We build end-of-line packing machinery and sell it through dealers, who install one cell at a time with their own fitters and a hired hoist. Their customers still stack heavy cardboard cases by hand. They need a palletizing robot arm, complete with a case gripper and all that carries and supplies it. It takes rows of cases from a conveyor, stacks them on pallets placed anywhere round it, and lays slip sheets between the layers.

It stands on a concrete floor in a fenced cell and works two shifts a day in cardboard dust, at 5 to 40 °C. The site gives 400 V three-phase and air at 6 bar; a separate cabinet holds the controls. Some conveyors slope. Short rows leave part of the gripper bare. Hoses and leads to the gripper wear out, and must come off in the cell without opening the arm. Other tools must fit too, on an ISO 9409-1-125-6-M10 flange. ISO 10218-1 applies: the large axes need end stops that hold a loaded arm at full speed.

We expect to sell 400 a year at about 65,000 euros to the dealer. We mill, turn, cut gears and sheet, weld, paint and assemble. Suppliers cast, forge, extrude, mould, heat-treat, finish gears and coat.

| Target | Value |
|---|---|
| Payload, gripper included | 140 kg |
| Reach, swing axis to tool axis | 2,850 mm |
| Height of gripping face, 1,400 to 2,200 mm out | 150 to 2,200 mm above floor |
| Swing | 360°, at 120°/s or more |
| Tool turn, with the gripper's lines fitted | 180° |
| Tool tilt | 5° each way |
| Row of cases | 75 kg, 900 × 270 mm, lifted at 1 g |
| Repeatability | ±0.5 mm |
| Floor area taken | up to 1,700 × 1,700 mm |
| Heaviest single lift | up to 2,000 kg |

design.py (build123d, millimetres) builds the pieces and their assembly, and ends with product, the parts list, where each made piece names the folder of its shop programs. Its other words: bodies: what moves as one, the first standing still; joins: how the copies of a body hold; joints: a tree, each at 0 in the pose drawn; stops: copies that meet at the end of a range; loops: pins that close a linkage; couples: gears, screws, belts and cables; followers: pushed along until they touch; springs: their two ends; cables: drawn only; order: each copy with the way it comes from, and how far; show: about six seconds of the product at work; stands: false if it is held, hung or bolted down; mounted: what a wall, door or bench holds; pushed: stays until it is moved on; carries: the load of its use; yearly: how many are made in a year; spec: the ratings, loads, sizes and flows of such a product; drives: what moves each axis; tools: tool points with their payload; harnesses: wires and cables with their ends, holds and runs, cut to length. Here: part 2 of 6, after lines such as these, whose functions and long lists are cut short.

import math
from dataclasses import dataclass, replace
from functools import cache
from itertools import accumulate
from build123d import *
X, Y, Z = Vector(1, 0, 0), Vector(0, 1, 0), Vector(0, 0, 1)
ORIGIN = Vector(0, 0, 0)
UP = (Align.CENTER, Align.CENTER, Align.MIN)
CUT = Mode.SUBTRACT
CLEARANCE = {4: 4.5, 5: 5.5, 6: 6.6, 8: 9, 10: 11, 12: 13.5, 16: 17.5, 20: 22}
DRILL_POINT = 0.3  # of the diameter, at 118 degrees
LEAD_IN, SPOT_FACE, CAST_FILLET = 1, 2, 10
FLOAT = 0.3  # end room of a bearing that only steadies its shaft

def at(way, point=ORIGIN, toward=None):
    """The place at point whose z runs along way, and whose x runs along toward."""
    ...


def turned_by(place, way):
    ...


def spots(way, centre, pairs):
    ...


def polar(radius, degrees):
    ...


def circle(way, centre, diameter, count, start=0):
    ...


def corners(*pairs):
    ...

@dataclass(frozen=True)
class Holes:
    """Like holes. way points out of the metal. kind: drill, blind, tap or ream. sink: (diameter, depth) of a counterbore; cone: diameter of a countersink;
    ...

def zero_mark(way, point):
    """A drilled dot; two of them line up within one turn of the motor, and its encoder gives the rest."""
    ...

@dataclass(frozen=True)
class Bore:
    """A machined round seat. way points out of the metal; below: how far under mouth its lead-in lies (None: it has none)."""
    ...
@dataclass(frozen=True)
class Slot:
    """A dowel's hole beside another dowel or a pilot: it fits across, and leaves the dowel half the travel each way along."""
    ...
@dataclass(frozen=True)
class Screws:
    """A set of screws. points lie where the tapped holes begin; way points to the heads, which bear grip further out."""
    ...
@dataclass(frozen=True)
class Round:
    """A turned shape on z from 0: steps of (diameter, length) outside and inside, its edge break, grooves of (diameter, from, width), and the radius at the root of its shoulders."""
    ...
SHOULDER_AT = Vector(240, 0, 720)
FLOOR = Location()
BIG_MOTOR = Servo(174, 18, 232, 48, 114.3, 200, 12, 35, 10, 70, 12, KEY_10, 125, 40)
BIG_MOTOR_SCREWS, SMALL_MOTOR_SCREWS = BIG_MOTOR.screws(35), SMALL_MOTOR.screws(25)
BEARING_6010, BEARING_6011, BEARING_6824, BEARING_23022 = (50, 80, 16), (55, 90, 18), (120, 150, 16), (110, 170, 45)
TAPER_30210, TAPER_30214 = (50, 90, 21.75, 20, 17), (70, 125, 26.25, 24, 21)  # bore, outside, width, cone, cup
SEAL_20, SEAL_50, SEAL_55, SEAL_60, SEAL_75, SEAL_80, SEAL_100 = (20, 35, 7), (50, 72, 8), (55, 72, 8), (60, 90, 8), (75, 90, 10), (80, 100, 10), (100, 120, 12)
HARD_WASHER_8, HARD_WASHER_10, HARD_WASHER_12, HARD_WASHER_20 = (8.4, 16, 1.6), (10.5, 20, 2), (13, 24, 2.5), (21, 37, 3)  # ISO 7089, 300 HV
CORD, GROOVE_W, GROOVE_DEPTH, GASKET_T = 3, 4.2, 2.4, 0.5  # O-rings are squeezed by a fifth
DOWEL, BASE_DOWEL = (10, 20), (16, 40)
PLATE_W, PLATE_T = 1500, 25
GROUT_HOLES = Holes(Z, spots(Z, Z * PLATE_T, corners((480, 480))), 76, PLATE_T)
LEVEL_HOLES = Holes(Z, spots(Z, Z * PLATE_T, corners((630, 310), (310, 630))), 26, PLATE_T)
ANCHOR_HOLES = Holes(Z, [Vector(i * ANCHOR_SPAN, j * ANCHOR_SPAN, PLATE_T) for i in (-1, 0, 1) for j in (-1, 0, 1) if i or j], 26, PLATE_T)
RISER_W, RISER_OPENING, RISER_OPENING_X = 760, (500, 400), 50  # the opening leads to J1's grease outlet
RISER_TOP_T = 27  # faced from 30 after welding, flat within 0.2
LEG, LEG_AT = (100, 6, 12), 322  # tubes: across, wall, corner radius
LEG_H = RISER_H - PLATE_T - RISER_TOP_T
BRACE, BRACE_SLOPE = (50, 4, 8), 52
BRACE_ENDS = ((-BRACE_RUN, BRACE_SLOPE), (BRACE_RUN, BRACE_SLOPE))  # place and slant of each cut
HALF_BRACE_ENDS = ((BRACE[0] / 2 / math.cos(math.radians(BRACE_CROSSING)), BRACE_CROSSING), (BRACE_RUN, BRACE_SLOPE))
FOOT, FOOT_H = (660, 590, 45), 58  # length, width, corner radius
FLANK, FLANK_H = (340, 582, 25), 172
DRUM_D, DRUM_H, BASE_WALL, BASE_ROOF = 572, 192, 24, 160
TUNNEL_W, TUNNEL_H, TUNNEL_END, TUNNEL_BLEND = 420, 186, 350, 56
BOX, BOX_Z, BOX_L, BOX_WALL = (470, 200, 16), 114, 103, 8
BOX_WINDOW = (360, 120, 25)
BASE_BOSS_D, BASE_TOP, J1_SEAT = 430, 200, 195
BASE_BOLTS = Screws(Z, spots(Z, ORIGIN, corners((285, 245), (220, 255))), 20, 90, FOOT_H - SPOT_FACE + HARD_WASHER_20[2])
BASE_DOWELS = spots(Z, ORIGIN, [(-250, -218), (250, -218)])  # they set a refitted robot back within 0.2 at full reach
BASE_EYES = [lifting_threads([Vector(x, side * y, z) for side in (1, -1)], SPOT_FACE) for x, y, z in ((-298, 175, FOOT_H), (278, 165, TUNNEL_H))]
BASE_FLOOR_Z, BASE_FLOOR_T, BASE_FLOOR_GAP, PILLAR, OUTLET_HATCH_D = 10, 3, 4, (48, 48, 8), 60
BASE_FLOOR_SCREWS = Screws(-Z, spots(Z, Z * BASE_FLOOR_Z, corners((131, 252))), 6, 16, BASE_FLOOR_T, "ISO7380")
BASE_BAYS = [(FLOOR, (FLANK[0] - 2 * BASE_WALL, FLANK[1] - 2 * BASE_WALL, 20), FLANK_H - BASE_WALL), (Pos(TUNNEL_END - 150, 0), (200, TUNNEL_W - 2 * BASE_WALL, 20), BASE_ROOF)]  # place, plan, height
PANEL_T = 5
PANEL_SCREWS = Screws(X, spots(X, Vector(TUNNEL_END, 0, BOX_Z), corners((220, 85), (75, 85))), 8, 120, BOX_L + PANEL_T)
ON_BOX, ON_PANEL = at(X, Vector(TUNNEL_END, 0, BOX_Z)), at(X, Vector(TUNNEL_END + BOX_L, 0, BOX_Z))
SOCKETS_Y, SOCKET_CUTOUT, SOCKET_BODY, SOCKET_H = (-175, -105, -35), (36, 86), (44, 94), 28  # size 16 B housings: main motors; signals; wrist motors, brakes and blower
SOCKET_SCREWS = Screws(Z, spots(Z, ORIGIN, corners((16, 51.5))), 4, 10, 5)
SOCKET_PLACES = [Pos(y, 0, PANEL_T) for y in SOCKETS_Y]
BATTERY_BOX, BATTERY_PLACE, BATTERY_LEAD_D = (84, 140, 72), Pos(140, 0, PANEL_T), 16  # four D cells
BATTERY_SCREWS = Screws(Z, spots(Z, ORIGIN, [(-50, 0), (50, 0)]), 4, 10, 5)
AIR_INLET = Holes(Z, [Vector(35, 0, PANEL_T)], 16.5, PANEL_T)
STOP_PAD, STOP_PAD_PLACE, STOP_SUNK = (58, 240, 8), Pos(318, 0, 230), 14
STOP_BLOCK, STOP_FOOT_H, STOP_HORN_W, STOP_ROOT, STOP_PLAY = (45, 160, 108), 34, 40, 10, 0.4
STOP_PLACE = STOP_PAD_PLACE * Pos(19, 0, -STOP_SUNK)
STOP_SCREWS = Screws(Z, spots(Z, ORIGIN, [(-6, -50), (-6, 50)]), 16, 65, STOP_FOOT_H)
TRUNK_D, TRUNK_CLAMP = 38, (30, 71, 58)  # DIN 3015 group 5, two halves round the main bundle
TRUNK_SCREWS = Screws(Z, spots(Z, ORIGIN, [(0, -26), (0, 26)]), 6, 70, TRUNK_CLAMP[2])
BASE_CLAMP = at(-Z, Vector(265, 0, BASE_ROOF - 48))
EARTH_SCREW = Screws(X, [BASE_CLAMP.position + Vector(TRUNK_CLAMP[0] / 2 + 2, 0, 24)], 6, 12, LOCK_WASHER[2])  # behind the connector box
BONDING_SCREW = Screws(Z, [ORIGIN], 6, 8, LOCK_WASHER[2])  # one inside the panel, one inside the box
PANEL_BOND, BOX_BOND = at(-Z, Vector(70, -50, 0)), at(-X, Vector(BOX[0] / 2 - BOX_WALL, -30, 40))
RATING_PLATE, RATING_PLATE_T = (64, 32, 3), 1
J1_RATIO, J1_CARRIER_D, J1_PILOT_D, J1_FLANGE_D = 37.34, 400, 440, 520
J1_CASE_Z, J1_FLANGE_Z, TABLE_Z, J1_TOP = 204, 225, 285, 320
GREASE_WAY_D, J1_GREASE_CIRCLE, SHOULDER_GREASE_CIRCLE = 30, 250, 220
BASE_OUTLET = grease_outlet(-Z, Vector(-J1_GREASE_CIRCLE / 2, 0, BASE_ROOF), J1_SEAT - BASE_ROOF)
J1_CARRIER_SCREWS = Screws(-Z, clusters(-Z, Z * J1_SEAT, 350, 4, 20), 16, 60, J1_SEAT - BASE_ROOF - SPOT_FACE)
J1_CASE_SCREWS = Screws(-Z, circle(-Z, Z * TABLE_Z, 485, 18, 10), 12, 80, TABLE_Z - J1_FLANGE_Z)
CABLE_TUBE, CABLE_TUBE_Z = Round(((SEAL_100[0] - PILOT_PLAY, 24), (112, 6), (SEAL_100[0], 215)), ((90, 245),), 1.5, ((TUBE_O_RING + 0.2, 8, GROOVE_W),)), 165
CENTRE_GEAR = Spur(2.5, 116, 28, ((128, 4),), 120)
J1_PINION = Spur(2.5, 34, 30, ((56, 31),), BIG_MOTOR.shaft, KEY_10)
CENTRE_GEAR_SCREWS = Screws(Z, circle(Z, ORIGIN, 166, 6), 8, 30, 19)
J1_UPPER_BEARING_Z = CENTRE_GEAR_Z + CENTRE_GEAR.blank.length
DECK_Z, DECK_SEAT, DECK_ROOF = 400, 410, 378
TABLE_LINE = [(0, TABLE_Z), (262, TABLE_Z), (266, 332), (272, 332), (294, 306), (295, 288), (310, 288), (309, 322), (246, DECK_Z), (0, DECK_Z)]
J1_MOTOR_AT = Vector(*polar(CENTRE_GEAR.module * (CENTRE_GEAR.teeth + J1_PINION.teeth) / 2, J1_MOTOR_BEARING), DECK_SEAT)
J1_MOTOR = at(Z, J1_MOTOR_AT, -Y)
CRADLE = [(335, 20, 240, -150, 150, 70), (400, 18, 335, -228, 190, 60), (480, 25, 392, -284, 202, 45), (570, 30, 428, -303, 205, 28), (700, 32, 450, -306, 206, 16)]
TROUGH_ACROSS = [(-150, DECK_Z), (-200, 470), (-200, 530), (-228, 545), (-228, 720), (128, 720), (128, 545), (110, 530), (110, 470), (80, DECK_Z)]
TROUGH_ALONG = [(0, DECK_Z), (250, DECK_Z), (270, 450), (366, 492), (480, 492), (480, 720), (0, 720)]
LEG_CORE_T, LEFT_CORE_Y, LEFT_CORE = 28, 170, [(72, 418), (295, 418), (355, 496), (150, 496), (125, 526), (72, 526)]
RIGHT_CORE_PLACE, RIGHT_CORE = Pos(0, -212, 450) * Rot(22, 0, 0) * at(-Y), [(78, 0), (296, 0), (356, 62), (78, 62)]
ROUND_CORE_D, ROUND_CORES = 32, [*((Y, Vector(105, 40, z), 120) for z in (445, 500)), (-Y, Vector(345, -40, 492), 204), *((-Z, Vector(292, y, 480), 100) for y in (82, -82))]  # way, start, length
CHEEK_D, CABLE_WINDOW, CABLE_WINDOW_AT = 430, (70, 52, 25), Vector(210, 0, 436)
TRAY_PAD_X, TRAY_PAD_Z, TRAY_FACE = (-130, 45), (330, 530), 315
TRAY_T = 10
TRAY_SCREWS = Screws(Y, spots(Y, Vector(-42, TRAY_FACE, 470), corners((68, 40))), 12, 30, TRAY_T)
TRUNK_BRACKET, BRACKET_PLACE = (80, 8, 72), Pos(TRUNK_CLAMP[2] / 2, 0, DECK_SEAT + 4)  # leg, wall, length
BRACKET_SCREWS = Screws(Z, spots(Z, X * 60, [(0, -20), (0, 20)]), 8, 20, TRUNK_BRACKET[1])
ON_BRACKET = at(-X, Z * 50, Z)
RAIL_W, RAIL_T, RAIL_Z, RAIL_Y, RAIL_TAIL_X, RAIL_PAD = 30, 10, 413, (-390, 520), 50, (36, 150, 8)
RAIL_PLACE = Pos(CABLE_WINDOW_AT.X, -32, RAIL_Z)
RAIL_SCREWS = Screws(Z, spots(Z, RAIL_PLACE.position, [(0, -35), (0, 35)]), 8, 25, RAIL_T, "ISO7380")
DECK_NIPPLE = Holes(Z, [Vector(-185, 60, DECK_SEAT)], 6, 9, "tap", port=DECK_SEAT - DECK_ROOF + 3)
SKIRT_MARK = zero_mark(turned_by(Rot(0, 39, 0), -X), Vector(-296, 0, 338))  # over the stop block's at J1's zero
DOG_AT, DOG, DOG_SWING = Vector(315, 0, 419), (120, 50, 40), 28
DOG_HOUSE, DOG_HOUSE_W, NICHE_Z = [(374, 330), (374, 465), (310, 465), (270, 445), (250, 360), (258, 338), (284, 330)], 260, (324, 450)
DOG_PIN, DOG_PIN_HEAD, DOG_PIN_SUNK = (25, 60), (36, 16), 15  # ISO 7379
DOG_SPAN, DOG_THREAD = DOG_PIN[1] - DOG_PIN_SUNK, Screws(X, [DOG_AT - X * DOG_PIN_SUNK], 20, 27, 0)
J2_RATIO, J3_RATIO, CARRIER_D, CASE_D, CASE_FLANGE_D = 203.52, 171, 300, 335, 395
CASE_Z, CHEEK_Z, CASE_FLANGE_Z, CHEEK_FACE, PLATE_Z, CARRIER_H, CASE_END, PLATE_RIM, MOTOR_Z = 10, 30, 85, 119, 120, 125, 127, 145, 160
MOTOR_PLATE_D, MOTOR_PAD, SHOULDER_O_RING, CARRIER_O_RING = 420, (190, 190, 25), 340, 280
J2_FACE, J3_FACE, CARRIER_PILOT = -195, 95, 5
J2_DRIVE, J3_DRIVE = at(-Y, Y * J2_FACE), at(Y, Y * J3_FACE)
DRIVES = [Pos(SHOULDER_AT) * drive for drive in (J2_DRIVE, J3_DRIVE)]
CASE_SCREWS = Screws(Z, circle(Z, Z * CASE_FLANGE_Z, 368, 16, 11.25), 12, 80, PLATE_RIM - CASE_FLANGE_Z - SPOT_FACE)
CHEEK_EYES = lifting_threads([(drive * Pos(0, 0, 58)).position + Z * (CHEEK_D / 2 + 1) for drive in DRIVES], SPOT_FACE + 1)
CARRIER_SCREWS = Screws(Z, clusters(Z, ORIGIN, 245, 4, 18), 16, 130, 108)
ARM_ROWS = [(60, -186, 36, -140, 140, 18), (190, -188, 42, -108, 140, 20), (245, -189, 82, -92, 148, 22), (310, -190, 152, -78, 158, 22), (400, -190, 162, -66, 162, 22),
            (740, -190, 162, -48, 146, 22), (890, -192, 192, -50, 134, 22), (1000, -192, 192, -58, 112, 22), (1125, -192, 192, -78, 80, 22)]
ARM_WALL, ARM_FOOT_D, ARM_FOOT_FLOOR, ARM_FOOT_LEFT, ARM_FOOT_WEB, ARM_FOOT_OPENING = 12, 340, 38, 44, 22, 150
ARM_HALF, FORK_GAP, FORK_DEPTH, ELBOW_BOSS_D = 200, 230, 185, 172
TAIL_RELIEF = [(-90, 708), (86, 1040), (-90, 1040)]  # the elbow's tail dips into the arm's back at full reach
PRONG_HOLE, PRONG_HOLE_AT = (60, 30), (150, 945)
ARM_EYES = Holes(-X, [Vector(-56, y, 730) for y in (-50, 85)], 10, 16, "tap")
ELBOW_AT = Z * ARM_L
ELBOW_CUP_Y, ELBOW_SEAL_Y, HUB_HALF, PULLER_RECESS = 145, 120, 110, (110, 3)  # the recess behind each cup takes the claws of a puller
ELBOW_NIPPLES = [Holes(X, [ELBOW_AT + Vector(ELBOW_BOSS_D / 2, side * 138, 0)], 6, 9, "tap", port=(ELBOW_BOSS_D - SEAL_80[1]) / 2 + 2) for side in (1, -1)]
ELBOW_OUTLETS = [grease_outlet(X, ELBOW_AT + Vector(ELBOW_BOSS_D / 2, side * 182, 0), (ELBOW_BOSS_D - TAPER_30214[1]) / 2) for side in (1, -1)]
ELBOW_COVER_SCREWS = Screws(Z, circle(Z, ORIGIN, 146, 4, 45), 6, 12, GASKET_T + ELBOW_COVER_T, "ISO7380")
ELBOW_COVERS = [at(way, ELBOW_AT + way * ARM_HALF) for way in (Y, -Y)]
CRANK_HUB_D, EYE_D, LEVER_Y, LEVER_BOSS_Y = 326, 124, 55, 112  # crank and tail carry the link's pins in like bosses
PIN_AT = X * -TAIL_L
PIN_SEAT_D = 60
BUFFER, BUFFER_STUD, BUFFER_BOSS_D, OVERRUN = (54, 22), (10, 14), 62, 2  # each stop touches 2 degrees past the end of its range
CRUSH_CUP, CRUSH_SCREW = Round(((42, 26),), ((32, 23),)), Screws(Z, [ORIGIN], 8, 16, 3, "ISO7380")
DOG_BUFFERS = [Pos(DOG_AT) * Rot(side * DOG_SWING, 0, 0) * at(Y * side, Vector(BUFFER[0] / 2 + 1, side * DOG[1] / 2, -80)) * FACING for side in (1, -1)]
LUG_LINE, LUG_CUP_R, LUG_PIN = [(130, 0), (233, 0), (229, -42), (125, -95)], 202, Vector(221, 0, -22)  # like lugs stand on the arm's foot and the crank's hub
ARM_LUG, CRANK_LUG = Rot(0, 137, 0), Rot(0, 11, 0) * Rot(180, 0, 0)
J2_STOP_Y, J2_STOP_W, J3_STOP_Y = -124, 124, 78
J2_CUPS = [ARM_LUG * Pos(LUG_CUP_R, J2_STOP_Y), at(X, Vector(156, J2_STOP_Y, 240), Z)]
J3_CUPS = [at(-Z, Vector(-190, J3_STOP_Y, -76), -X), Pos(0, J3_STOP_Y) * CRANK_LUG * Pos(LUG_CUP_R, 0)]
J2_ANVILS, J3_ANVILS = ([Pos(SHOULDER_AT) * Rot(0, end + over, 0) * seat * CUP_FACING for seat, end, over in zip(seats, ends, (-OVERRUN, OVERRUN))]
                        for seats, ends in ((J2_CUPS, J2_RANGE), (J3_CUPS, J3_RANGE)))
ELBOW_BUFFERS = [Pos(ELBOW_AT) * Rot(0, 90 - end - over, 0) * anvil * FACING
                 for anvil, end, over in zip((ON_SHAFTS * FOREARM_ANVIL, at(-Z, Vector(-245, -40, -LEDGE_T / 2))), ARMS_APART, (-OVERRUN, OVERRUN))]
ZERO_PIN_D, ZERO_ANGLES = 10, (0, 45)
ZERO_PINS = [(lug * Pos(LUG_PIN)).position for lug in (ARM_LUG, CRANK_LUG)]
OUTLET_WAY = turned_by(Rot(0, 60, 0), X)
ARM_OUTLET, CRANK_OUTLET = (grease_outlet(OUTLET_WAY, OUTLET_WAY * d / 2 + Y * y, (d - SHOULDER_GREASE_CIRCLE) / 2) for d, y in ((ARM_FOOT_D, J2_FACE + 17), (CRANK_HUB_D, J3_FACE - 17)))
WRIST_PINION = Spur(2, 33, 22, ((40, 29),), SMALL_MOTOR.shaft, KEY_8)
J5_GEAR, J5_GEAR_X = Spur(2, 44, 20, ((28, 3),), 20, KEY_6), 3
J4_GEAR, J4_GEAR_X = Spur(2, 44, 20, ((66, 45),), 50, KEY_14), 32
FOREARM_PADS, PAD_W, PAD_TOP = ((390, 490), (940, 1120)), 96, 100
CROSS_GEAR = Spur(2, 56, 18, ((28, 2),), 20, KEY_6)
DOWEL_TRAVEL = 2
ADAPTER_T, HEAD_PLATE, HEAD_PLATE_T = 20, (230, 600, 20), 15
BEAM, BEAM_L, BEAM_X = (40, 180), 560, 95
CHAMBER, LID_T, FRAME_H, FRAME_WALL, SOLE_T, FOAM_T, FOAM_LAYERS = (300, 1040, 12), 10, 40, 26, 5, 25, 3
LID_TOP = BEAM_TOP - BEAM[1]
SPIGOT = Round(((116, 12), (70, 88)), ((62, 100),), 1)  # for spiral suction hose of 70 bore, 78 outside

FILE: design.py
LIFTER_D, LIFTER_H, ROD_D, CUP_D, CUP_DROP = 28, 165, 10, 52, 70
EJECTOR, VALVE_BLOCK, RELEASE_VALVE = (80, 90, 40), (150, 90, 70), (100, 165)
UNIT_SCREWS = Screws(Z, spots(Z, ORIGIN, [(0, -58), (0, 58)]), 6, 16, 6)  # ejectors and valves stand on like feet
EJECTORS = [at(side * X, Vector(side * (BEAM_X + BEAM[0] / 2), 0, LID_TOP + BEAM[1] / 2), Z) for side in (1, -1)]
VALVE_BLOCK_PLACE, RELEASE_PLACE, RELEASE_PORT_D, RELEASE_O_RING = Pos(0, -420, LID_TOP), Pos(-58, 402, LID_TOP), 80, 85
SWITCH_H, SWITCH_SEAT = 56, Holes(Z, [Vector(-100, -480, LID_TOP)], 10, LID_T + 3, "tap", fine=1)
PORT_PLUG, SPARE_PORTS = Round(((24, 14), (29, 4))), Holes(Z, [Vector(x, 480, LID_TOP) for x in (-10, -102)], 24, LID_T + 3, "tap", fine=1.5, port=LID_T + 6)

# ---------------------------------------------------------------- Blower and manifold, on the turret

TRAY_X, TRAY_END, TRAY_Z, TRAY_TOP, TRAY_BEND, TRAY_CORNER, TRAY_NOSE = (-345, 65), 770, 365, 715, 15, 20, 190
BLOWER_AT, BLOWER_D, BLOWER_H = Vector(-140, 545, TRAY_Z), 410, 235
BLOWER_MOTOR_D, BLOWER_COWL_Z, BLOWER_TOP = 244, 480, 625
BLOWER_INLET, TERMINAL_BOX_AT = Vector(-104, -165, 540), Vector(0, 160, 345)
BLOWER_SCREWS = Screws(-Z, circle(-Z, ORIGIN, 300, 4, 45), 12, 30, TRAY_T)
MANIFOLD, MANIFOLD_L, MANIFOLD_END_T, MANIFOLD_LID_T, MANIFOLD_PORT_D = (150, 8, 10), 470, 10, 3, 100
MANIFOLD_LID = (144, 144, 10)
MANIFOLD_PLACE = Pos(-226, 262, TRAY_Z + BLOWER_INLET.Z + GASKET_T + SPIGOT.length - MANIFOLD[1] + MANIFOLD[0] / 2)
MANIFOLD_OUTLET = Vector(*tuple(BLOWER_AT + BLOWER_INLET - MANIFOLD_PLACE.position)[:2], -MANIFOLD[0] / 2)
MANIFOLD_INLET = Pos(0, 62, MANIFOLD[0] / 2)
MANIFOLD_ENDS = [at(-Y), at(Y, Y * MANIFOLD_L)]
MANIFOLD_LID_SCREWS = Screws(Z, spots(Z, Z * MANIFOLD_END_T, corners((52, 52))), 8, 12, GASKET_T + MANIFOLD_LID_T, "ISO7380")
GAUGE_SEAT = Holes(-X, [Vector(-MANIFOLD[0] / 2, MANIFOLD_L / 2, 0)], 10, MANIFOLD[1] + 3, "tap", fine=1)
GAUGE_PLATE, GAUGE_PLATE_T, GAUGE_HOLE_D, ON_GAUGE = (110, 96, 4), 2, 20, at(-X, GAUGE_SEAT.points[0])
GAUGE_PLATE_SCREWS = Screws(Z, spots(Z, ORIGIN, corners((45, 38))), 6, 10, GAUGE_PLATE_T, "ISO7380")
BLANKING_SCREWS = replace(GAUGE_PLATE_SCREWS, points=spots(Z, X * 40, corners((157, 38))), grip=0)  # they close the manifold's spare ports

# ---------------------------------------------------------------- Hose carriers on the forearm

CARRIER_T = 10
CARRIER_TOP = PAD_TOP + CARRIER_T
CARRIER_LINE = [(400, -180), (480, -180), (480, -50), (990, -50), (990, 115), (480, 115), (480, 175), (400, 175)]
CARRIER_SCREWS_X = (415, 465, 965)
PAD_SCREWS = Screws(Z, [Vector(x, y, PAD_TOP) for x in CARRIER_SCREWS_X for y in (-28, 12)], 8, 25, CARRIER_T)
BOOM, BOOM_X, BOOM_Y, BOOM_Z = (30, 3), (570, 1310), 62, CARRIER_TOP + 40  # solid bar: across, corner radius
BOOM_BLOCK, BOOM_BLOCKS_X = (18, 84, 70), (640, 865)
BOOM_BLOCK_SCREWS = Screws(Z, spots(Z, ORIGIN, [(0, -31), (0, 31)]), 8, 80, BOOM_BLOCK[2])
BOOM_LOCK_SCREW = Screws(Z, [Z * (BOOM_Z - CARRIER_TOP + BOOM[0] / 2)], 8, 25, BOOM_BLOCK[2] - BOOM_Z + CARRIER_TOP - BOOM[0] / 2)
BOOM_BLOCKS = [Pos(x, BOOM_Y, CARRIER_TOP) for x in BOOM_BLOCKS_X]
HOSE_D, RING_BORE, RING_D, RING_W, RING_FOOT, RING_H = 78, 86, 128, 40, 40, 76  # the cuffs pass the bore
RING_FLARE, RING_DIMPLE = 10, (12, 2)  # both mouths are rounded, so that the duct's ribs slide through
RING_SCREWS = Screws(-Z, spots(Z, ORIGIN, [(-10, 0), (10, 0)]), 8, 30, CARRIER_T)
BOOM_RING_SCREWS = replace(RING_SCREWS, length=50, grip=BOOM[0])
BOOM_RINGS = [Pos(x, BOOM_Y, BOOM_Z + BOOM[0] / 2) for x in (1010, 1285)]
PLATE_RING = Pos(440, 85, CARRIER_TOP)
RING_PAD_Y, RING_ARM_X, RING_ARM_W, RING_ARM_Z = 146, (-115, 75), 50, 208
RING_ARM_SCREWS = Screws(Y, [Vector(x, RING_PAD_Y, RING_ARM_Z) for x in (10, 55)], 8, 20, CARRIER_T)
ELBOW_RING = at(Y, Vector(-90, RING_PAD_Y + CARRIER_T, RING_ARM_Z))
ELBOW_RING_SCREWS = replace(RING_SCREWS, head="ISO7380")
POST_X, POST_W, POST_H = 1085, 44, 258
POST_Y = BOOM_Y - 1.5 * BOOM[0]  # a spacer sets the post clear of the duct
POST_SCREWS = Screws(-Y, [Vector(POST_X + dx, BOOM_Y - BOOM[0] / 2, BOOM_Z) for dx in (-11, 11)], 8, 55, BOOM[0] + CARRIER_T)
RETRACTOR_AT, RETRACTOR_D, RETRACTOR_X, RETRACTOR_BORE = Vector(POST_X, -50, 290), 76, (-240, 215), 40
# Inside, a slider grips the conduit, and a spring pushes it back with 50 to 110 N
SLIDER_D, SLIDER_L, SLIDER_WAY, SLIDER_STROKE, CONDUIT_D = 56, 40, (-215, 190), 200, 25.6
RETRACTOR_SPRING = (3, 48, 24, 520)  # wire, mean diameter, coils, free length
RETRACTOR_SCREWS = Screws(Y, [Vector(dx, POST_Y - CARRIER_T - RETRACTOR_AT.Y, 30) for dx in (-11, 11)], 8, 30, CARRIER_T, "ISO7380")

# ---------------------------------------------------------------- Harness straps; each stands on z = 0, with the bundle along its x

STRAP_T, STRAP_BEND, STRAP_L, STRAP_W = 2, 2, 50, 96
# A slit rubber sleeve lines each strap, which squeezes its wall from 6 to 5. It grips the bundle, and stands out at both ends so that nothing bends over the sheet's edge
HARNESS_LINER, CONDUIT_LINER, LINER_WALL, LINER_L = (23, 33), (25, 35), 6, 70  # bore, and the span of its strap
STRAP_SCREWS = Screws(Z, spots(Z, ORIGIN, [(0, -37), (0, 37)]), 6, 12, STRAP_T)
STRAP_PAD = (56, 100, 10)
CHEEK_STRAP = at(-X, SHOULDER_AT + Vector(-CHEEK_D / 2 - 6, -262, 40), Z)
ARM_STRAPS = [at(-Y, Vector(35, -ARM_HALF, z), Z) for z in (560, 700, 840)]
ELBOW_STRAP = at(-Y, Vector(30, -212, 160), Z)
CARRIER_STRAP, HEAD_STRAP = at(-Z, Vector(440, -128, PAD_TOP)), at(Z, Vector(0, -268, -ADAPTER_T), -Y)


# ---------------------------------------------------------------- Modelling helpers; those that return nothing work on the open BuildPart

def barrel(way, start, d, length, mode=Mode.ADD, edge=0):
    body = Solid.make_cylinder(d / 2, length, Plane(at(way, start)))
    add(body.fillet(edge, body.edges().filter_by(GeomType.CIRCLE)) if edge else body, mode=mode)


def slab(place, size, height, mode=Mode.ADD, taper=0, edge=0):
    """A rounded rectangle (length, width, corner radius) raised from place; edge rounds its far rim."""
    with BuildSketch(Plane(place)) as plan:
        RectangleRounded(*size)
    raise_from(plan.sketch, place, height, mode, taper, edge)


def prism(place, line, height, corner=0, mode=Mode.ADD, taper=0, edge=0):
    with BuildSketch(Plane(place)) as plan:
        Polygon(*line, align=None)
        if corner:
            fillet(plan.vertices(), corner)
    raise_from(plan.sketch, place, height, mode, taper, edge)


def raise_from(sketch, place, height, mode=Mode.ADD, taper=0, edge=0):
    way, face = Plane(place).z_dir * math.copysign(1, height), sketch.face()
    body = extrude(face if face.normal_at().dot(way) > 0 else -face, abs(height), taper=taper, mode=Mode.PRIVATE).solid()
    add(body.fillet(edge, body.faces().sort_by(Axis(ORIGIN, way))[-1].edges()) if edge else body, mode=mode)


def spin(line, place=FLOOR, mode=Mode.ADD, corner=0, only=None):
    """A closed line of (radius, z), revolved about the z of place. corner rounds all its corners, or only some."""
    with BuildSketch(Plane(place * Plane.XZ.location)) as half:
        Polygon(*line, align=None)
        if corner:
            fillet([v for v in half.vertices() if v.X > 0 and any(math.dist((v.X, v.Y), p) < 0.01 for p in only or line)], corner)
    revolve(half.sketch, Axis(place), mode=mode)


def turn(shape, place=FLOOR):
    bore = shape.line(inner=True)
    floor = bore[-1][1] if bore else 0
    spin(shape.line() + ([(0, shape.length), (0, floor)] if floor < shape.length else []) + bore[::-1], place, corner=shape.root, only=shape.shoulders)
    for d, start, width in shape.grooves:
        spin([(d / 2, start), (d, start), (d, start + width), (d / 2, start + width)], place, CUT)


def cutter(line):
    return Solid.revolve(Face(Wire.make_polygon([(r, 0, -depth) for r, depth in line])), 360, Axis.Z)


def machine(*features):
    """Cuts bores, holes and slots."""
    for f in features:
        r = f.d / 2
        if isinstance(f, Slot):
            with BuildSketch(*[Plane(at(f.way, p, f.along)) for p in f.points]) as plan:
                SlotCenterToCenter(f.travel, f.d)
            extrude(plan.sketch, f.depth, dir=-f.way, mode=CUT)
            continue
        if isinstance(f, Bore):
            mouth = [(r, 0)] if f.below is None else [(r + LEAD_IN, 0)] * bool(f.below) + [(r + LEAD_IN, f.below), (r, f.below + LEAD_IN)]
            line, points = [(0, 0), *mouth, (r, f.depth), (0, f.depth)], [f.mouth]
        else:
            (small, deep), points = f.pilot, f.points
            mouth = [(f.sink[0] / 2, 0), (f.sink[0] / 2, f.sink[1]), (r, f.sink[1])] if f.sink else [(f.cone / 2, 0), (r, f.cone / 2 - r)] if f.cone else [(r, 0)]
            line = [(0, 0), *mouth, (r, f.depth)] + [(small / 2, f.depth), (small / 2, deep)] * (deep > f.depth) + [(0, deep + DRILL_POINT * small * (f.kind != "drill"))]
        with Locations(*[at(f.way, p) for p in points]):
            add(cutter(line), mode=CUT)


def o_ring_groove(place, bore):
    middle = (bore + GROOVE_W) / 2
    spin([(middle + u, v - GROOVE_DEPTH / 2) for u, v in corners((GROOVE_W / 2, GROOVE_DEPTH / 2))], place, CUT)


def key_place(key, shaft_d, z):
    return at(X, Vector(shaft_d / 2 - key.in_shaft, 0, z), Z)


def key_on(key, shaft_d, z):
    """A key on a shaft along z."""
    add(key_place(key, shaft_d, z) * make_key(key))


def shaft_keyway(key, shaft_d, z):
    with BuildSketch(Plane(key_place(key, shaft_d, z))) as plan:
        SlotOverall(key.way_length, key.width)
    extrude(plan.sketch, key.height, mode=CUT)


def hub_keyway(key, bore, length):
    Box(bore / 2 + key.in_hub, key.width, length, align=(Align.MIN, Align.CENTER, Align.MIN), mode=CUT)


def limb(rows, frame, wall=0, draft=1.5, step=35):
    """A smooth body along the z of frame. It is widest where its depth is 0, and leans in from that parting by the draft."""
    gaps = [b[0] - a[0] for a, b in zip(rows, rows[1:])]
    rates = [[(v - u) / gap for u, v in zip(a, b)] for a, b, gap in zip(rows, rows[1:], gaps)]
    slopes = [rates[0], *([2 * p * q / (p + q) if p * q > 0 else 0 for p, q in zip(a, b)] for a, b in zip(rates, rates[1:])), rates[-1]]

    def row_at(z):
        k = max(0, min(sum(row[0] <= z for row in rows), len(gaps)) - 1)
        t, h = (z - rows[k][0]) / gaps[k], gaps[k]
        return [(1 + 2 * t) * (1 - t) ** 2 * a + t * (1 - t) ** 2 * h * p + t * t * (3 - 2 * t) * b + t * t * (t - 1) * h * q for a, b, p, q in zip(rows[k], rows[k + 1], slopes[k], slopes[k + 1])]

    count, lean, sections = round(sum(gaps) / step), math.tan(math.radians(draft)), []
    for i in range(count + 1):
        z = rows[0][0] + sum(gaps) * i / count
        row, before, after = row_at(z), row_at(z - step / 2), row_at(z + step / 2)
        u0, u1, v0, v1 = (row[j] + wall * math.hypot(1, (after[j] - before[j]) / step) * (1 if j % 2 else -1) for j in range(1, 5))
        plan = Face(Wire.make_polygon([(u1, 0), (u1 - lean * v1, v1), (u0 + lean * v1, v1), (u0, 0), (u0 - lean * v0, v0), (u1 + lean * v0, v0)]))
        plan = plan.fillet_2d(max(row[5] - wall, 6), [v for v in plan.vertices() if abs(v.Y) > 1])
        sections.append(frame * Pos(0, 0, z) * plan.outer_wire())
    return Solid.make_loft(sections)


def casting(skin, room, work):
    with BuildPart() as piece:
        add(skin)
        if room:
            add(room, mode=CUT)
        machine(*work)
    return piece.part


def turning(shape, *work):
    with BuildPart() as piece:
        turn(shape)
        machine(*work)
    return piece.part


def plate(size, thickness, *work, place=FLOOR):
    with BuildPart() as piece:
        slab(place, size, thickness)
        machine(*work)
    return piece.part


def disc(d, thickness, *work):
    with BuildPart() as piece:
        Cylinder(d / 2, thickness, align=UP)
        machine(*work)
    return piece.part


def gasket_holes(port, screws):
    return Holes(Z, [Z * (screws.points[0].Z + GASKET_T)], port, GASKET_T), screws.passing(start=GASKET_T)


def sealed_pilot(way, mouth, d, depth):
    """A pilot bore, and round its mouth the recess for an O-ring."""
    return Bore(way, mouth, d, depth, GROOVE_DEPTH), Bore(way, mouth, d + 2 * GROOVE_W, GROOVE_DEPTH, None)


def square_tube(section, place, length):
    across, wall, corner = section
    slab(place, (across, across, corner), length)
    with BuildSketch(Plane(place)) as hollow:
        Rectangle(across - 2 * wall, across - 2 * wall)
        if corner > wall:
            fillet(hollow.vertices(), corner - wall)
    extrude(hollow.sketch, length, mode=CUT)


def dowel_hole(way, *points, through=0, dowel=DOWEL):
    return Holes(way, list(points), dowel[0], through or dowel[1] / 2 + 1, "ream")


def radial_slots(way, *points, depth=DOWEL[1] / 2 + 1):
    return [Slot(way, [p], (p - way * p.dot(way)).normalized(), DOWEL[0], depth, DOWEL_TRAVEL) for p in points]


def end_threads(screw, length):
    return [screw.moved(place).tapped() for place in (at(-Z), at(Z, Z * length))]


# ---------------------------------------------------------------- Riser

BASE_DOWEL_SEAT = (BASE_DOWEL[0], BASE_DOWEL[1] / 2 + 1)
RISER_DOWEL_HOLES = [Bore(Z, p + Z * RISER_TOP_T, *BASE_DOWEL_SEAT) for p in BASE_DOWELS]
RISER_TOP_WORK = [BASE_BOLTS.moved(Pos(0, 0, RISER_TOP_T)).tapped(RISER_TOP_T), *RISER_DOWEL_HOLES]


def make_floor_plate():
    return plate((PLATE_W, PLATE_W, 10), PLATE_T, GROUT_HOLES, LEVEL_HOLES, ANCHOR_HOLES)


def make_riser_top():
    with BuildPart() as top:
        with BuildSketch():
            RectangleRounded(RISER_W, RISER_W, 15)
            with Locations((RISER_OPENING_X, 0)):
                SlotOverall(*RISER_OPENING, mode=CUT)
        extrude(amount=RISER_TOP_T)
        machine(*RISER_TOP_WORK)
    return top.part


def make_riser_leg():
    with BuildPart() as leg:
        square_tube(LEG, FLOOR, LEG_H)
    return leg.part


def brace(ends):
    with BuildPart() as tube:
        square_tube(BRACE, at(X, X * -LEG_H), 2 * LEG_H)
        for (x, slant), keep in zip(ends, (Keep.TOP, Keep.BOTTOM)):
            split(bisect_by=Plane((x, 0, 0), z_dir=turned_by(Rot(0, slant, 0), X)), keep=keep)
    return tube.part


def make_riser_brace():
    return brace(BRACE_ENDS)


def make_riser_half_brace():
    return brace(HALF_BRACE_ENDS)


# ---------------------------------------------------------------- Base

BASE_WORK = [Bore(Z, Z * BASE_TOP, J1_CARRIER_D, BASE_TOP - J1_SEAT), Bore(Z, Z * BASE_TOP, 113, 11, 5), Bore(Z, Z * BASE_TOP, SEAL_100[0], BASE_TOP - BASE_ROOF + 1, 11),
             replace(BASE_BOLTS.passing(start=FOOT_H), sink=(HARD_WASHER_20[1] + 3, SPOT_FACE)),
             J1_CARRIER_SCREWS.passing(SPOT_FACE), PANEL_SCREWS.tapped(), STOP_SCREWS.moved(STOP_PLACE).tapped(), TRUNK_SCREWS.moved(BASE_CLAMP).tapped(),
             EARTH_SCREW.tapped(), BASE_OUTLET, *BASE_EYES, BASE_FLOOR_SCREWS.tapped(),
             Bore(-Z, BASE_DOWELS[0], *BASE_DOWEL_SEAT), Slot(-Z, BASE_DOWELS[1:], X, *BASE_DOWEL_SEAT)]
PANEL_THREADS = [screws.moved(place).tapped(PANEL_T) for screws, place in (*((SOCKET_SCREWS, p) for p in SOCKET_PLACES), (BATTERY_SCREWS, BATTERY_PLACE), (BONDING_SCREW, PANEL_BOND))]
BOX_SCREWS = PANEL_SCREWS.moved(ON_BOX.inverse())
BOX_WORK = [BOX_SCREWS.passing(start=BOX_L), Holes(X, [BOX_BOND.position + X * BOX_WALL], BONDING_SCREW.size, BOX_WALL + 2, "tap")]


@cache
def base_skin():
    with BuildPart() as base:
        slab(FLOOR, FOOT, FOOT_H, taper=2, edge=6)
        slab(FLOOR, FLANK, FLANK_H, taper=2, edge=14)
        spin([(0, 0), (DRUM_D / 2, 0), (DRUM_D / 2 - 6, FLANK_H + 4), (DRUM_D / 2 - 22, DRUM_H), (BASE_BOSS_D / 2 + 4, DRUM_H), (BASE_BOSS_D / 2, BASE_TOP), (0, BASE_TOP)])
        slab(Pos(TUNNEL_END - 125, 0), (200, TUNNEL_W, 25), TUNNEL_H, taper=2, edge=14)
        for side in (1, -1):  # the flanks sweep round the bolts into the tunnel
            sweep_at = Pos(FLANK[0] / 2 + TUNNEL_BLEND - 1, side * (TUNNEL_W / 2 + TUNNEL_BLEND - 1)) * Rot(0, 0, 135 + 45 * side)
            with BuildSketch(Plane(sweep_at * Plane.XZ.location)):
                Polygon((TUNNEL_BLEND, 0), (TUNNEL_BLEND + 24, 0), (TUNNEL_BLEND + 24, FLANK_H - 2), (TUNNEL_BLEND + 5.5, FLANK_H - 16), align=None)
            revolve(axis=Axis(sweep_at), revolution_arc=90)
        slab(ON_BOX, BOX, -34)
        slab(STOP_PAD_PLACE, STOP_PAD, -50)
    return base.part


@cache
def base_room(beyond=0):
    sole = Pos(0, 0, -beyond)
    with BuildPart() as room:
        spin([(0, -beyond), (DRUM_D / 2 - BASE_WALL, -beyond), (DRUM_D / 2 - BASE_WALL - 5, BASE_ROOF - 12), (DRUM_D / 2 - BASE_WALL - 17, BASE_ROOF), (0, BASE_ROOF)])
        for place, plan, height in BASE_BAYS:
            slab(sole * place, plan, height + beyond, taper=2, edge=10)
        slab(ON_BOX * Pos(0, -16, beyond), BOX_WINDOW, -70 - beyond)
        slab(BASE_CLAMP, (TRUNK_CLAMP[0] + 4, TRUNK_CLAMP[1] + 6, 8), -50, CUT)
        for p in BASE_FLOOR_SCREWS.points:
            slab(Pos(p), PILLAR, BASE_ROOF, CUT)
        for p in BASE_EYES[1].points:
            barrel(-Z, p, 50, 52, CUT, edge=8)
    return room.part


def make_base():
    with BuildPart() as base:
        add(casting(base_skin(), base_room(), BASE_WORK))
        with Locations(STOP_PAD_PLACE * Pos(0, 0, -STOP_SUNK)):
            Box(STOP_PAD[0], STOP_BLOCK[1] + STOP_PLAY, STOP_SUNK, align=UP, mode=CUT)
    return base.part


def make_base_floor():
    with BuildPart() as floor:
        with BuildSketch(Plane.XY.offset(BASE_FLOOR_Z)):
            Circle(DRUM_D / 2 - BASE_WALL - BASE_FLOOR_GAP)
            for place, (long, wide, corner), _ in BASE_BAYS:
                with Locations(place):
                    RectangleRounded(long - 2 * BASE_FLOOR_GAP, wide - 2 * BASE_FLOOR_GAP, corner - BASE_FLOOR_GAP)
            with Locations((BASE_OUTLET.points[0].X, 0)):
                Circle(OUTLET_HATCH_D / 2, mode=CUT)
        extrude(amount=-BASE_FLOOR_T)
        machine(BASE_FLOOR_SCREWS.passing())
    return floor.part


@cache
def connector_box_skin():
    with BuildPart() as box:
        slab(FLOOR, BOX, BOX_L, taper=1)
    return box.part


@cache
def connector_box_room(beyond=0):
    with BuildPart() as room:
        with BuildSketch(Plane.XY.offset(-beyond)) as plan:
            Rectangle(BOX[0] - 2 * BOX_WALL, BOX[1] - 2 * BOX_WALL)
            with Locations(*[(p.X, p.Y) for p in BOX_SCREWS.points]):
                Rectangle(22, 22, mode=CUT)
            fillet(plan.vertices(), 7)
        extrude(amount=BOX_L + 2 * beyond)
    return room.part


def make_connector_box():
    return casting(connector_box_skin(), connector_box_room(), BOX_WORK)

def make_connector_panel():
    with BuildPart() as panel:
        slab(FLOOR, (BOX[0] - 4, BOX[1] - 4, BOX[2] - 2), PANEL_T)
        for place in SOCKET_PLACES:
            slab(place, (*SOCKET_CUTOUT, 3), -PANEL_T, CUT)
        machine(BOX_SCREWS.passing(start=PANEL_T), AIR_INLET, Holes(Z, [BATTERY_PLACE.position], BATTERY_LEAD_D, PANEL_T), *PANEL_THREADS)
    return panel.part


STOP_HOLES, BLOCK_MARK = STOP_SCREWS.passing(), zero_mark(Z, Vector(5 - STOP_BLOCK[0] / 2, 0, STOP_BLOCK[2]))


def make_stop_block():
    with BuildPart() as block:
        Box(*STOP_BLOCK[:2], STOP_FOOT_H, align=UP)
        Box(STOP_BLOCK[0], STOP_HORN_W, STOP_BLOCK[2], align=UP)
        fillet(block.edges().filter_by(Axis.X).group_by(Axis.Z)[1].sort_by(Axis.Y)[1:3], STOP_ROOT)
        machine(STOP_HOLES, BLOCK_MARK)
    return block.part


def make_rating_plate():
    return plate(RATING_PLATE, RATING_PLATE_T)


def make_cable_tube():
    return turning(CABLE_TUBE)


# ---------------------------------------------------------------- Spur gears

def spur_gear(gear, *work):
    pitch_r, pressure = gear.module * gear.teeth / 2, math.radians(20)
    base_r, root_r, over_r = pitch_r * math.cos(pressure), pitch_r - 1.25 * gear.module, pitch_r + 1.2 * gear.module

    def flank(r, side):
        roll = math.acos(min(1, base_r / r))
        half_tooth = (math.pi * gear.module / 2 - gear.backlash) / (2 * pitch_r) + math.tan(pressure) - pressure - math.tan(roll) + roll
        return polar(r, side * (180 / gear.teeth - math.degrees(half_tooth)))

    radii = [root_r + (over_r - root_r) * k / 4 for k in range(5)]
    with BuildPart() as wheel:
        turn(gear.blank)
        with BuildSketch(mode=Mode.PRIVATE) as gap:
            with BuildLine():
                for side in (1, -1):
                    Spline(*[flank(r, side) for r in radii])
                for r in (root_r, over_r):
                    Line(flank(r, 1), flank(r, -1))
            make_face()
        tooth_gap = extrude(gap.sketch, gear.width, dir=Z, mode=Mode.PRIVATE)
        with PolarLocations(0, gear.teeth, 180 / gear.teeth):
            add(tooth_gap, mode=CUT)
        if gear.key:
            hub_keyway(gear.key, gear.bore, gear.blank.length)
        machine(*work)
    return wheel.part


CENTRE_GEAR_WORK = [CENTRE_GEAR_SCREWS.passing(CENTRE_GEAR.width - CENTRE_GEAR_SCREWS.grip)]


def make_centre_gear():
    return spur_gear(CENTRE_GEAR, *CENTRE_GEAR_WORK)


def make_j1_pinion():
    return spur_gear(J1_PINION)


def make_wrist_pinion():
    return spur_gear(WRIST_PINION)


def make_j4_gear():
    return spur_gear(J4_GEAR)


def make_j5_gear():
    return spur_gear(J5_GEAR)


def make_cross_gear():
    return spur_gear(CROSS_GEAR)


# ---------------------------------------------------------------- Turret

def buffer_threads(seats):
    return [Holes(turned_by(seat, Z), [seat.position], BUFFER_STUD[0], BUFFER_STUD[1] + 2, "tap") for seat in seats]


def anvil_line(first, second):
    """Both stop faces from the side, from the outer end of the first to that of the second."""
    half = BUFFER[0] / 2 + 1
    return [(p.X, p.Z) for p in ((face * Pos(x, 0)).position for face, x in ((first, half), (first, -half), (second, -half), (second, half)))]


def zero_hole(drive, pin, angle):
    return Holes(turned_by(drive, Z), [(drive * Pos(0, 0, CHEEK_FACE)).position + turned_by(Rot(0, angle, 0), pin)], ZERO_PIN_D, CHEEK_FACE - CHEEK_Z, "ream")


def cheek_work(drive):
    way, mouth = turned_by(drive, Z), (drive * Pos(0, 0, CHEEK_FACE)).position
    return [Bore(way, mouth, CASE_FLANGE_D + 2, CHEEK_FACE - CASE_FLANGE_Z), Bore(way, mouth, CASE_D, CHEEK_FACE - CHEEK_Z + 1, CHEEK_FACE - CASE_FLANGE_Z), CASE_SCREWS.moved(drive).tapped()]


J1_BEARING_MOUTH = Z * J1_UPPER_BEARING_Z
TURRET_WORK = [Bore(-Z, Z * TABLE_Z, J1_PILOT_D, J1_TOP - TABLE_Z + 3), Bore(-Z, J1_BEARING_MOUTH, BEARING_6824[1], BEARING_6824[2] + FLOAT), Bore(-Z, J1_BEARING_MOUTH, 140, BEARING_6824[2] + 3, None),
               Bore(Z, Z * DECK_SEAT, SEAL_100[1], 20), Bore(Z, J1_MOTOR_AT, BIG_MOTOR.pilot, DECK_SEAT - DECK_ROOF + 1),
               *cheek_work(DRIVES[0]), *cheek_work(DRIVES[1]), J1_CASE_SCREWS.tapped(), BIG_MOTOR_SCREWS.moved(J1_MOTOR).tapped(), TRAY_SCREWS.tapped(),
               BRACKET_SCREWS.moved(BRACKET_PLACE).tapped(), STRAP_SCREWS.moved(CHEEK_STRAP).tapped(), replace(DOG_THREAD.tapped(), port=48), DECK_NIPPLE, SKIRT_MARK, RAIL_SCREWS.tapped(),
               *buffer_threads(DOG_BUFFERS), *map(zero_hole, DRIVES, ZERO_PINS, ZERO_ANGLES)]
DOG_PIN_SEAT = Bore(X, DOG_AT, DOG_PIN[0], DOG_PIN_SUNK, None)
BRACKET_WORK = [BRACKET_SCREWS.passing(), TRUNK_SCREWS.moved(ON_BRACKET).tapped(TRUNK_BRACKET[1])]


@cache
def turret_skin():
    pad = at(Y, Vector(sum(TRAY_PAD_X) / 2, TRAY_FACE, sum(TRAY_PAD_Z) / 2))
    pad_w, pad_h = TRAY_PAD_X[1] - TRAY_PAD_X[0], TRAY_PAD_Z[1] - TRAY_PAD_Z[0]
    with BuildPart() as trough:
        prism(at(X), TROUGH_ACROSS, 2 * SHOULDER_AT.X, 12)
        prism(at(-Y, Y * TRAY_FACE), TROUGH_ALONG, 2 * TRAY_FACE, mode=Mode.INTERSECT)
    with BuildPart() as turret:
        add(limb(CRADLE, FLOOR))
        add(trough.part, mode=CUT)
        prism(at(-Y, Y * (J2_STOP_Y + J2_STOP_W / 2)), anvil_line(*J2_ANVILS) + [(459, 464), (330, 410), (310, 440)], J2_STOP_W + 16, 3)
        prism(at(-Y, Y * (J3_FACE + CHEEK_Z + 5)), anvil_line(*J3_ANVILS) + [(150, DECK_Z - 5), (60, DECK_Z - 5)], 80, 3)
        slab(at(Y, CABLE_WINDOW_AT - Y * TRAY_FACE), CABLE_WINDOW, 2 * TRAY_FACE, CUT)
        slab(pad, (pad_w, pad_h, 15), -28)
        for x in (TRAY_PAD_X[0] + 12, TRAY_PAD_X[1] - 12):  # ribs behind the blower's pad
            prism(at(X, X * (x - 9)), [(TRAY_FACE - 10, 335), (TRAY_FACE - 10, 512), (265, 512), (150, 390), (250, 335)], 18)
        for drive in DRIVES:
            spin([(0, CHEEK_Z), (CHEEK_D / 2 - 8, CHEEK_Z), (CHEEK_D / 2 + 1, CHEEK_Z + 8), (CHEEK_D / 2 - 1, CHEEK_FACE), (0, CHEEK_FACE)], drive)
        slab(CHEEK_STRAP, STRAP_PAD, -22)
        with BuildSketch(Plane.XZ) as table:
            Polygon(*TABLE_LINE, align=None)
            fillet([v for v in table.vertices() if (round(v.X), round(v.Y)) in TABLE_LINE[-3:-1]], 18)
        revolve(axis=Axis.Z)
        barrel(Z, Z * DECK_ROOF, 170, DECK_SEAT - DECK_ROOF)
        slab(J1_MOTOR, (BIG_MOTOR.square + 6, BIG_MOTOR.square + 6, 22), -76)
        slab(BRACKET_PLACE * Pos(BRACKET_SCREWS.points[0].X, 0), (44, TRUNK_BRACKET[2] + 6, 8), -20)
        barrel(-Z, DECK_NIPPLE.points[0], 26, 20)
        slab(RAIL_PLACE, RAIL_PAD, -20)
        prism(at(-Y, Y * DOG_HOUSE_W / 2), DOG_HOUSE, DOG_HOUSE_W, 8)
        seat, lean = DOG_BUFFERS[0].position, math.tan(math.radians(DOG_SWING))
        flank = [(seat.Y + (seat.Z - z) * lean, z) for z in NICHE_Z]
        prism(at(X, X * DOG_AT.X), flank + [(-y, z) for y, z in flank[::-1]], 100, mode=CUT)
    return turret.part


@cache
def turret_room():
    with BuildPart() as room:
        spin([(0, TABLE_Z), (215, TABLE_Z), (215, 328), (230, 336), (230, 362), (214, DECK_ROOF), (100, DECK_ROOF), (94, J1_UPPER_BEARING_Z), (0, J1_UPPER_BEARING_Z)])
        barrel(-Z, J1_MOTOR_AT - Z * (DECK_SEAT - DECK_ROOF), BIG_MOTOR.pilot + 4, DECK_ROOF - 328)
    return room.part


@cache
def leg_rooms():
    with BuildPart() as room:
        prism(at(-Y, Y * LEFT_CORE_Y), LEFT_CORE, LEG_CORE_T, 14)
        prism(RIGHT_CORE_PLACE, RIGHT_CORE, LEG_CORE_T, 14)
        for way, start, length in ROUND_CORES:
            barrel(way, start, ROUND_CORE_D, length, edge=6)
    return room.part


def make_turret():
    return casting(turret_skin() - leg_rooms(), turret_room(), [*TURRET_WORK, DOG_PIN_SEAT, CHEEK_EYES])


def make_cable_rail():
    x, (right, left), half = CABLE_WINDOW_AT.X, RAIL_Y, RAIL_W / 2
    with BuildPart() as rail:
        prism(Pos(0, 0, RAIL_Z), [(x + half, left), (x - half, left), (x - half, right + half), (RAIL_TAIL_X, right + half), (RAIL_TAIL_X, right - half), (x + half, right - half)], RAIL_T, 10)
        machine(RAIL_SCREWS.passing())
    return rail.part


def make_trunk_bracket():
    leg, wall, length = TRUNK_BRACKET
    with BuildPart() as bracket:  # the rolled angle's fillets are left off
        prism(at(-Y, Y * length / 2), [(0, 0), (leg, 0), (leg, wall), (wall, wall), (wall, leg), (0, leg)], length)
        machine(*BRACKET_WORK)
    return bracket.part


DOG_EYE = Holes(Z, [Z * DOG[2]], DOG_PIN[0] + 0.5, DOG[2])


def make_stop_dog():
    with BuildPart() as dog:
        with BuildSketch():
            SlotCenterPoint((DOG[0] / 2, 0), (0, 0), DOG[1])
        extrude(amount=DOG[2])
        machine(DOG_EYE)
    return dog.part


CRUSH_CUP_HOLE = Holes(Z, [Z * CRUSH_CUP.length], CLEARANCE[CRUSH_SCREW.size], CRUSH_SCREW.grip)


def make_crush_cup():
    return turning(CRUSH_CUP, CRUSH_CUP_HOLE)


PLATE_NIPPLE = Holes(Z, [Vector(140, 0, PLATE_RIM)], 6, 17, "tap")
MOTOR_PLATE_WORK = [Bore(-Z, Z * PLATE_Z, CASE_D, 10), Bore(-Z, Z * PLATE_Z, BIG_MOTOR.pilot, MOTOR_Z - PLATE_Z - LEAD_IN, 10), Bore(Z, Z * MOTOR_Z, BIG_MOTOR.pilot, MOTOR_Z - PLATE_Z),
                    replace(CASE_SCREWS.passing(SPOT_FACE), depth=PLATE_RIM - PLATE_Z), BIG_MOTOR_SCREWS.moved(Pos(0, 0, MOTOR_Z)).tapped(), PLATE_NIPPLE]


@cache
def motor_plate_skin():
    with BuildPart() as lid:
        with BuildSketch(Plane.XY.offset(PLATE_Z)):
            Circle(MOTOR_PLATE_D / 2)
        extrude(amount=PLATE_RIM - PLATE_Z, taper=3)
        fillet(lid.edges().group_by(Axis.Z)[-1], 5)
        slab(Pos(0, 0, PLATE_RIM), MOTOR_PAD, MOTOR_Z - PLATE_RIM, taper=5)
        fillet(lid.faces().filter_by(Plane.XY).sort_by(Axis.Z)[1].inner_wires().edges(), CAST_FILLET)
    return lid.part


def make_motor_plate():
    return casting(motor_plate_skin(), None, MOTOR_PLATE_WORK)


# ---------------------------------------------------------------- Lower arm, crank and link

def grease_way(way, face):
    """From a way in the reducer's carrier to the outlet in the rim."""
    return Holes(way, [OUTLET_WAY * SHOULDER_GREASE_CIRCLE / 2 + Y * face], 8, 21, "blind")


ALONG_ARM = at(Z, ORIGIN, -Y)
ARM_SECTIONS = [(z, -left, -right, *rest) for z, right, left, *rest in ARM_ROWS]
FOOT_BEARING_SEAT = Bore(Y, Y * ARM_FOOT_LEFT, BEARING_23022[1] + 0.06, BEARING_23022[2] + 1)  # F7: the outer ring floats
RECESS_FLOOR = ARM_HALF - ELBOW_CUP_Y + PULLER_RECESS[1]
ARM_WORK = [Bore(-Y, Y * -ARM_HALF, CARRIER_D, CARRIER_PILOT),
            *(bore for way in (Y, -Y) for bore in (Bore(way, ELBOW_AT + way * ARM_HALF, TAPER_30214[1], ARM_HALF - ELBOW_CUP_Y),
                                                   Bore(way, ELBOW_AT + way * ARM_HALF, PULLER_RECESS[0], RECESS_FLOOR, None),
                                                   Bore(way, ELBOW_AT + way * ARM_HALF, SEAL_80[1], ARM_HALF - FORK_GAP / 2 + 1, RECESS_FLOOR))),
            CARRIER_SCREWS.moved(J2_DRIVE).tapped(), *(ELBOW_COVER_SCREWS.moved(cover).tapped() for cover in ELBOW_COVERS),
            *(STRAP_SCREWS.moved(strap).tapped() for strap in ARM_STRAPS), *buffer_threads(ELBOW_BUFFERS), *(CRUSH_SCREW.moved(seat).tapped() for seat in J2_CUPS), ARM_EYES, *ELBOW_NIPPLES, *ELBOW_OUTLETS,
            FOOT_BEARING_SEAT, grease_way(-Y, J2_FACE), ARM_OUTLET, Holes(-Y, [ZERO_PINS[0] + Y * (J2_STOP_Y - J2_STOP_W / 2)], ZERO_PIN_D, 20, "ream")]


def fork_gap(wall):
    slab(at(X, ELBOW_AT - X * ARM_HALF), (FORK_GAP + 6 + 2 * wall, 2 * (FORK_DEPTH + wall), 60 + wall), 2 * ARM_HALF, CUT)
    prism(at(-Y, Vector(1.2 * wall, LEVER_BOSS_Y + 2 + wall, 0)), TAIL_RELIEF, LEVER_BOSS_Y - LEVER_Y + 6 + 2 * wall, mode=CUT)


def arm_bosses(mode):
    for way in (Y, -Y):
        barrel(way, ELBOW_AT + way * FORK_GAP / 2, ELBOW_BOSS_D, ARM_HALF - FORK_GAP / 2, mode)
    for strap in ARM_STRAPS:
        slab(strap, STRAP_PAD, -28, mode)
    for seat, depth in zip(ELBOW_BUFFERS, (80, 34)):
        barrel(turned_by(seat, -Z), seat.position, BUFFER_BOSS_D, depth, mode)
    slab(at(X, J2_CUPS[1].position - X * 36), (J2_STOP_W, BUFFER_BOSS_D, 28), 36, mode, taper=3)
    barrel(-Y, FOOT_BEARING_SEAT.mouth, FOOT_BEARING_SEAT.d + 36, FOOT_BEARING_SEAT.depth + 10, mode)
    for eye in ARM_EYES.points:
        barrel(X, eye, 30, 28, mode)


@cache
def lower_arm_skin():
    with BuildPart() as arm:
        add(limb(ARM_SECTIONS, ALONG_ARM))
        fork_gap(0)
        spin([(0, -ARM_HALF), (ARM_FOOT_D / 2, -ARM_HALF), (ARM_FOOT_D / 2, ARM_FOOT_LEFT - 12), (ARM_FOOT_D / 2 - 12, ARM_FOOT_LEFT), (0, ARM_FOOT_LEFT)], at(Y))
        arm_bosses(Mode.ADD)
        prism(ARM_LUG * at(-Y, Y * (J2_STOP_Y + J2_STOP_W / 2)), LUG_LINE, J2_STOP_W, 4)
    return arm.part


@cache
def lower_arm_room():
    with BuildPart() as room:
        add(limb(ARM_SECTIONS, ALONG_ARM, ARM_WALL))
        fork_gap(ARM_WALL)
        barrel(Y, Y * -ARM_HALF, ARM_FOOT_D - 30, ARM_FOOT_FLOOR + CARRIER_PILOT, CUT)
        barrel(Y, Y * (J2_FACE + ARM_FOOT_FLOOR), ARM_FOOT_D - 36, ARM_FOOT_LEFT - ARM_FOOT_WEB - J2_FACE - ARM_FOOT_FLOOR, edge=10)
        arm_bosses(CUT)
        barrel(-Y, FOOT_BEARING_SEAT.mouth, ARM_FOOT_OPENING, 2 * ARM_FOOT_LEFT)
        with BuildSketch(Plane.YZ):
            with Locations(*[(side * PRONG_HOLE_AT[0], PRONG_HOLE_AT[1]) for side in (1, -1)]):
                SlotOverall(*PRONG_HOLE, rotation=90)
        extrude(amount=-70)
    return room.part


def make_lower_arm():
    return casting(lower_arm_skin(), lower_arm_room(), ARM_WORK)


PIN_SEAT = Bore(-Y, PIN_AT + Y * LEVER_Y, PIN_SEAT_D, LEVER_BOSS_Y - LEVER_Y + 4)
CRANK_WORK = [Bore(Y, Y * (J3_FACE + CARRIER_PILOT), CARRIER_D, CARRIER_PILOT), Bore(Y, PIN_AT + Y * LEVER_BOSS_Y, PIN_SEAT.d, LEVER_BOSS_Y - LEVER_Y + 1), PIN_SEAT, CARRIER_SCREWS.moved(J3_DRIVE).tapped(),
              *(CRUSH_SCREW.moved(seat).tapped() for seat in J3_CUPS), grease_way(Y, J3_FACE), CRANK_OUTLET, Holes(Y, [ZERO_PINS[1] + Y * (J3_FACE + CARRIER_PILOT)], ZERO_PIN_D, 20, "ream")]
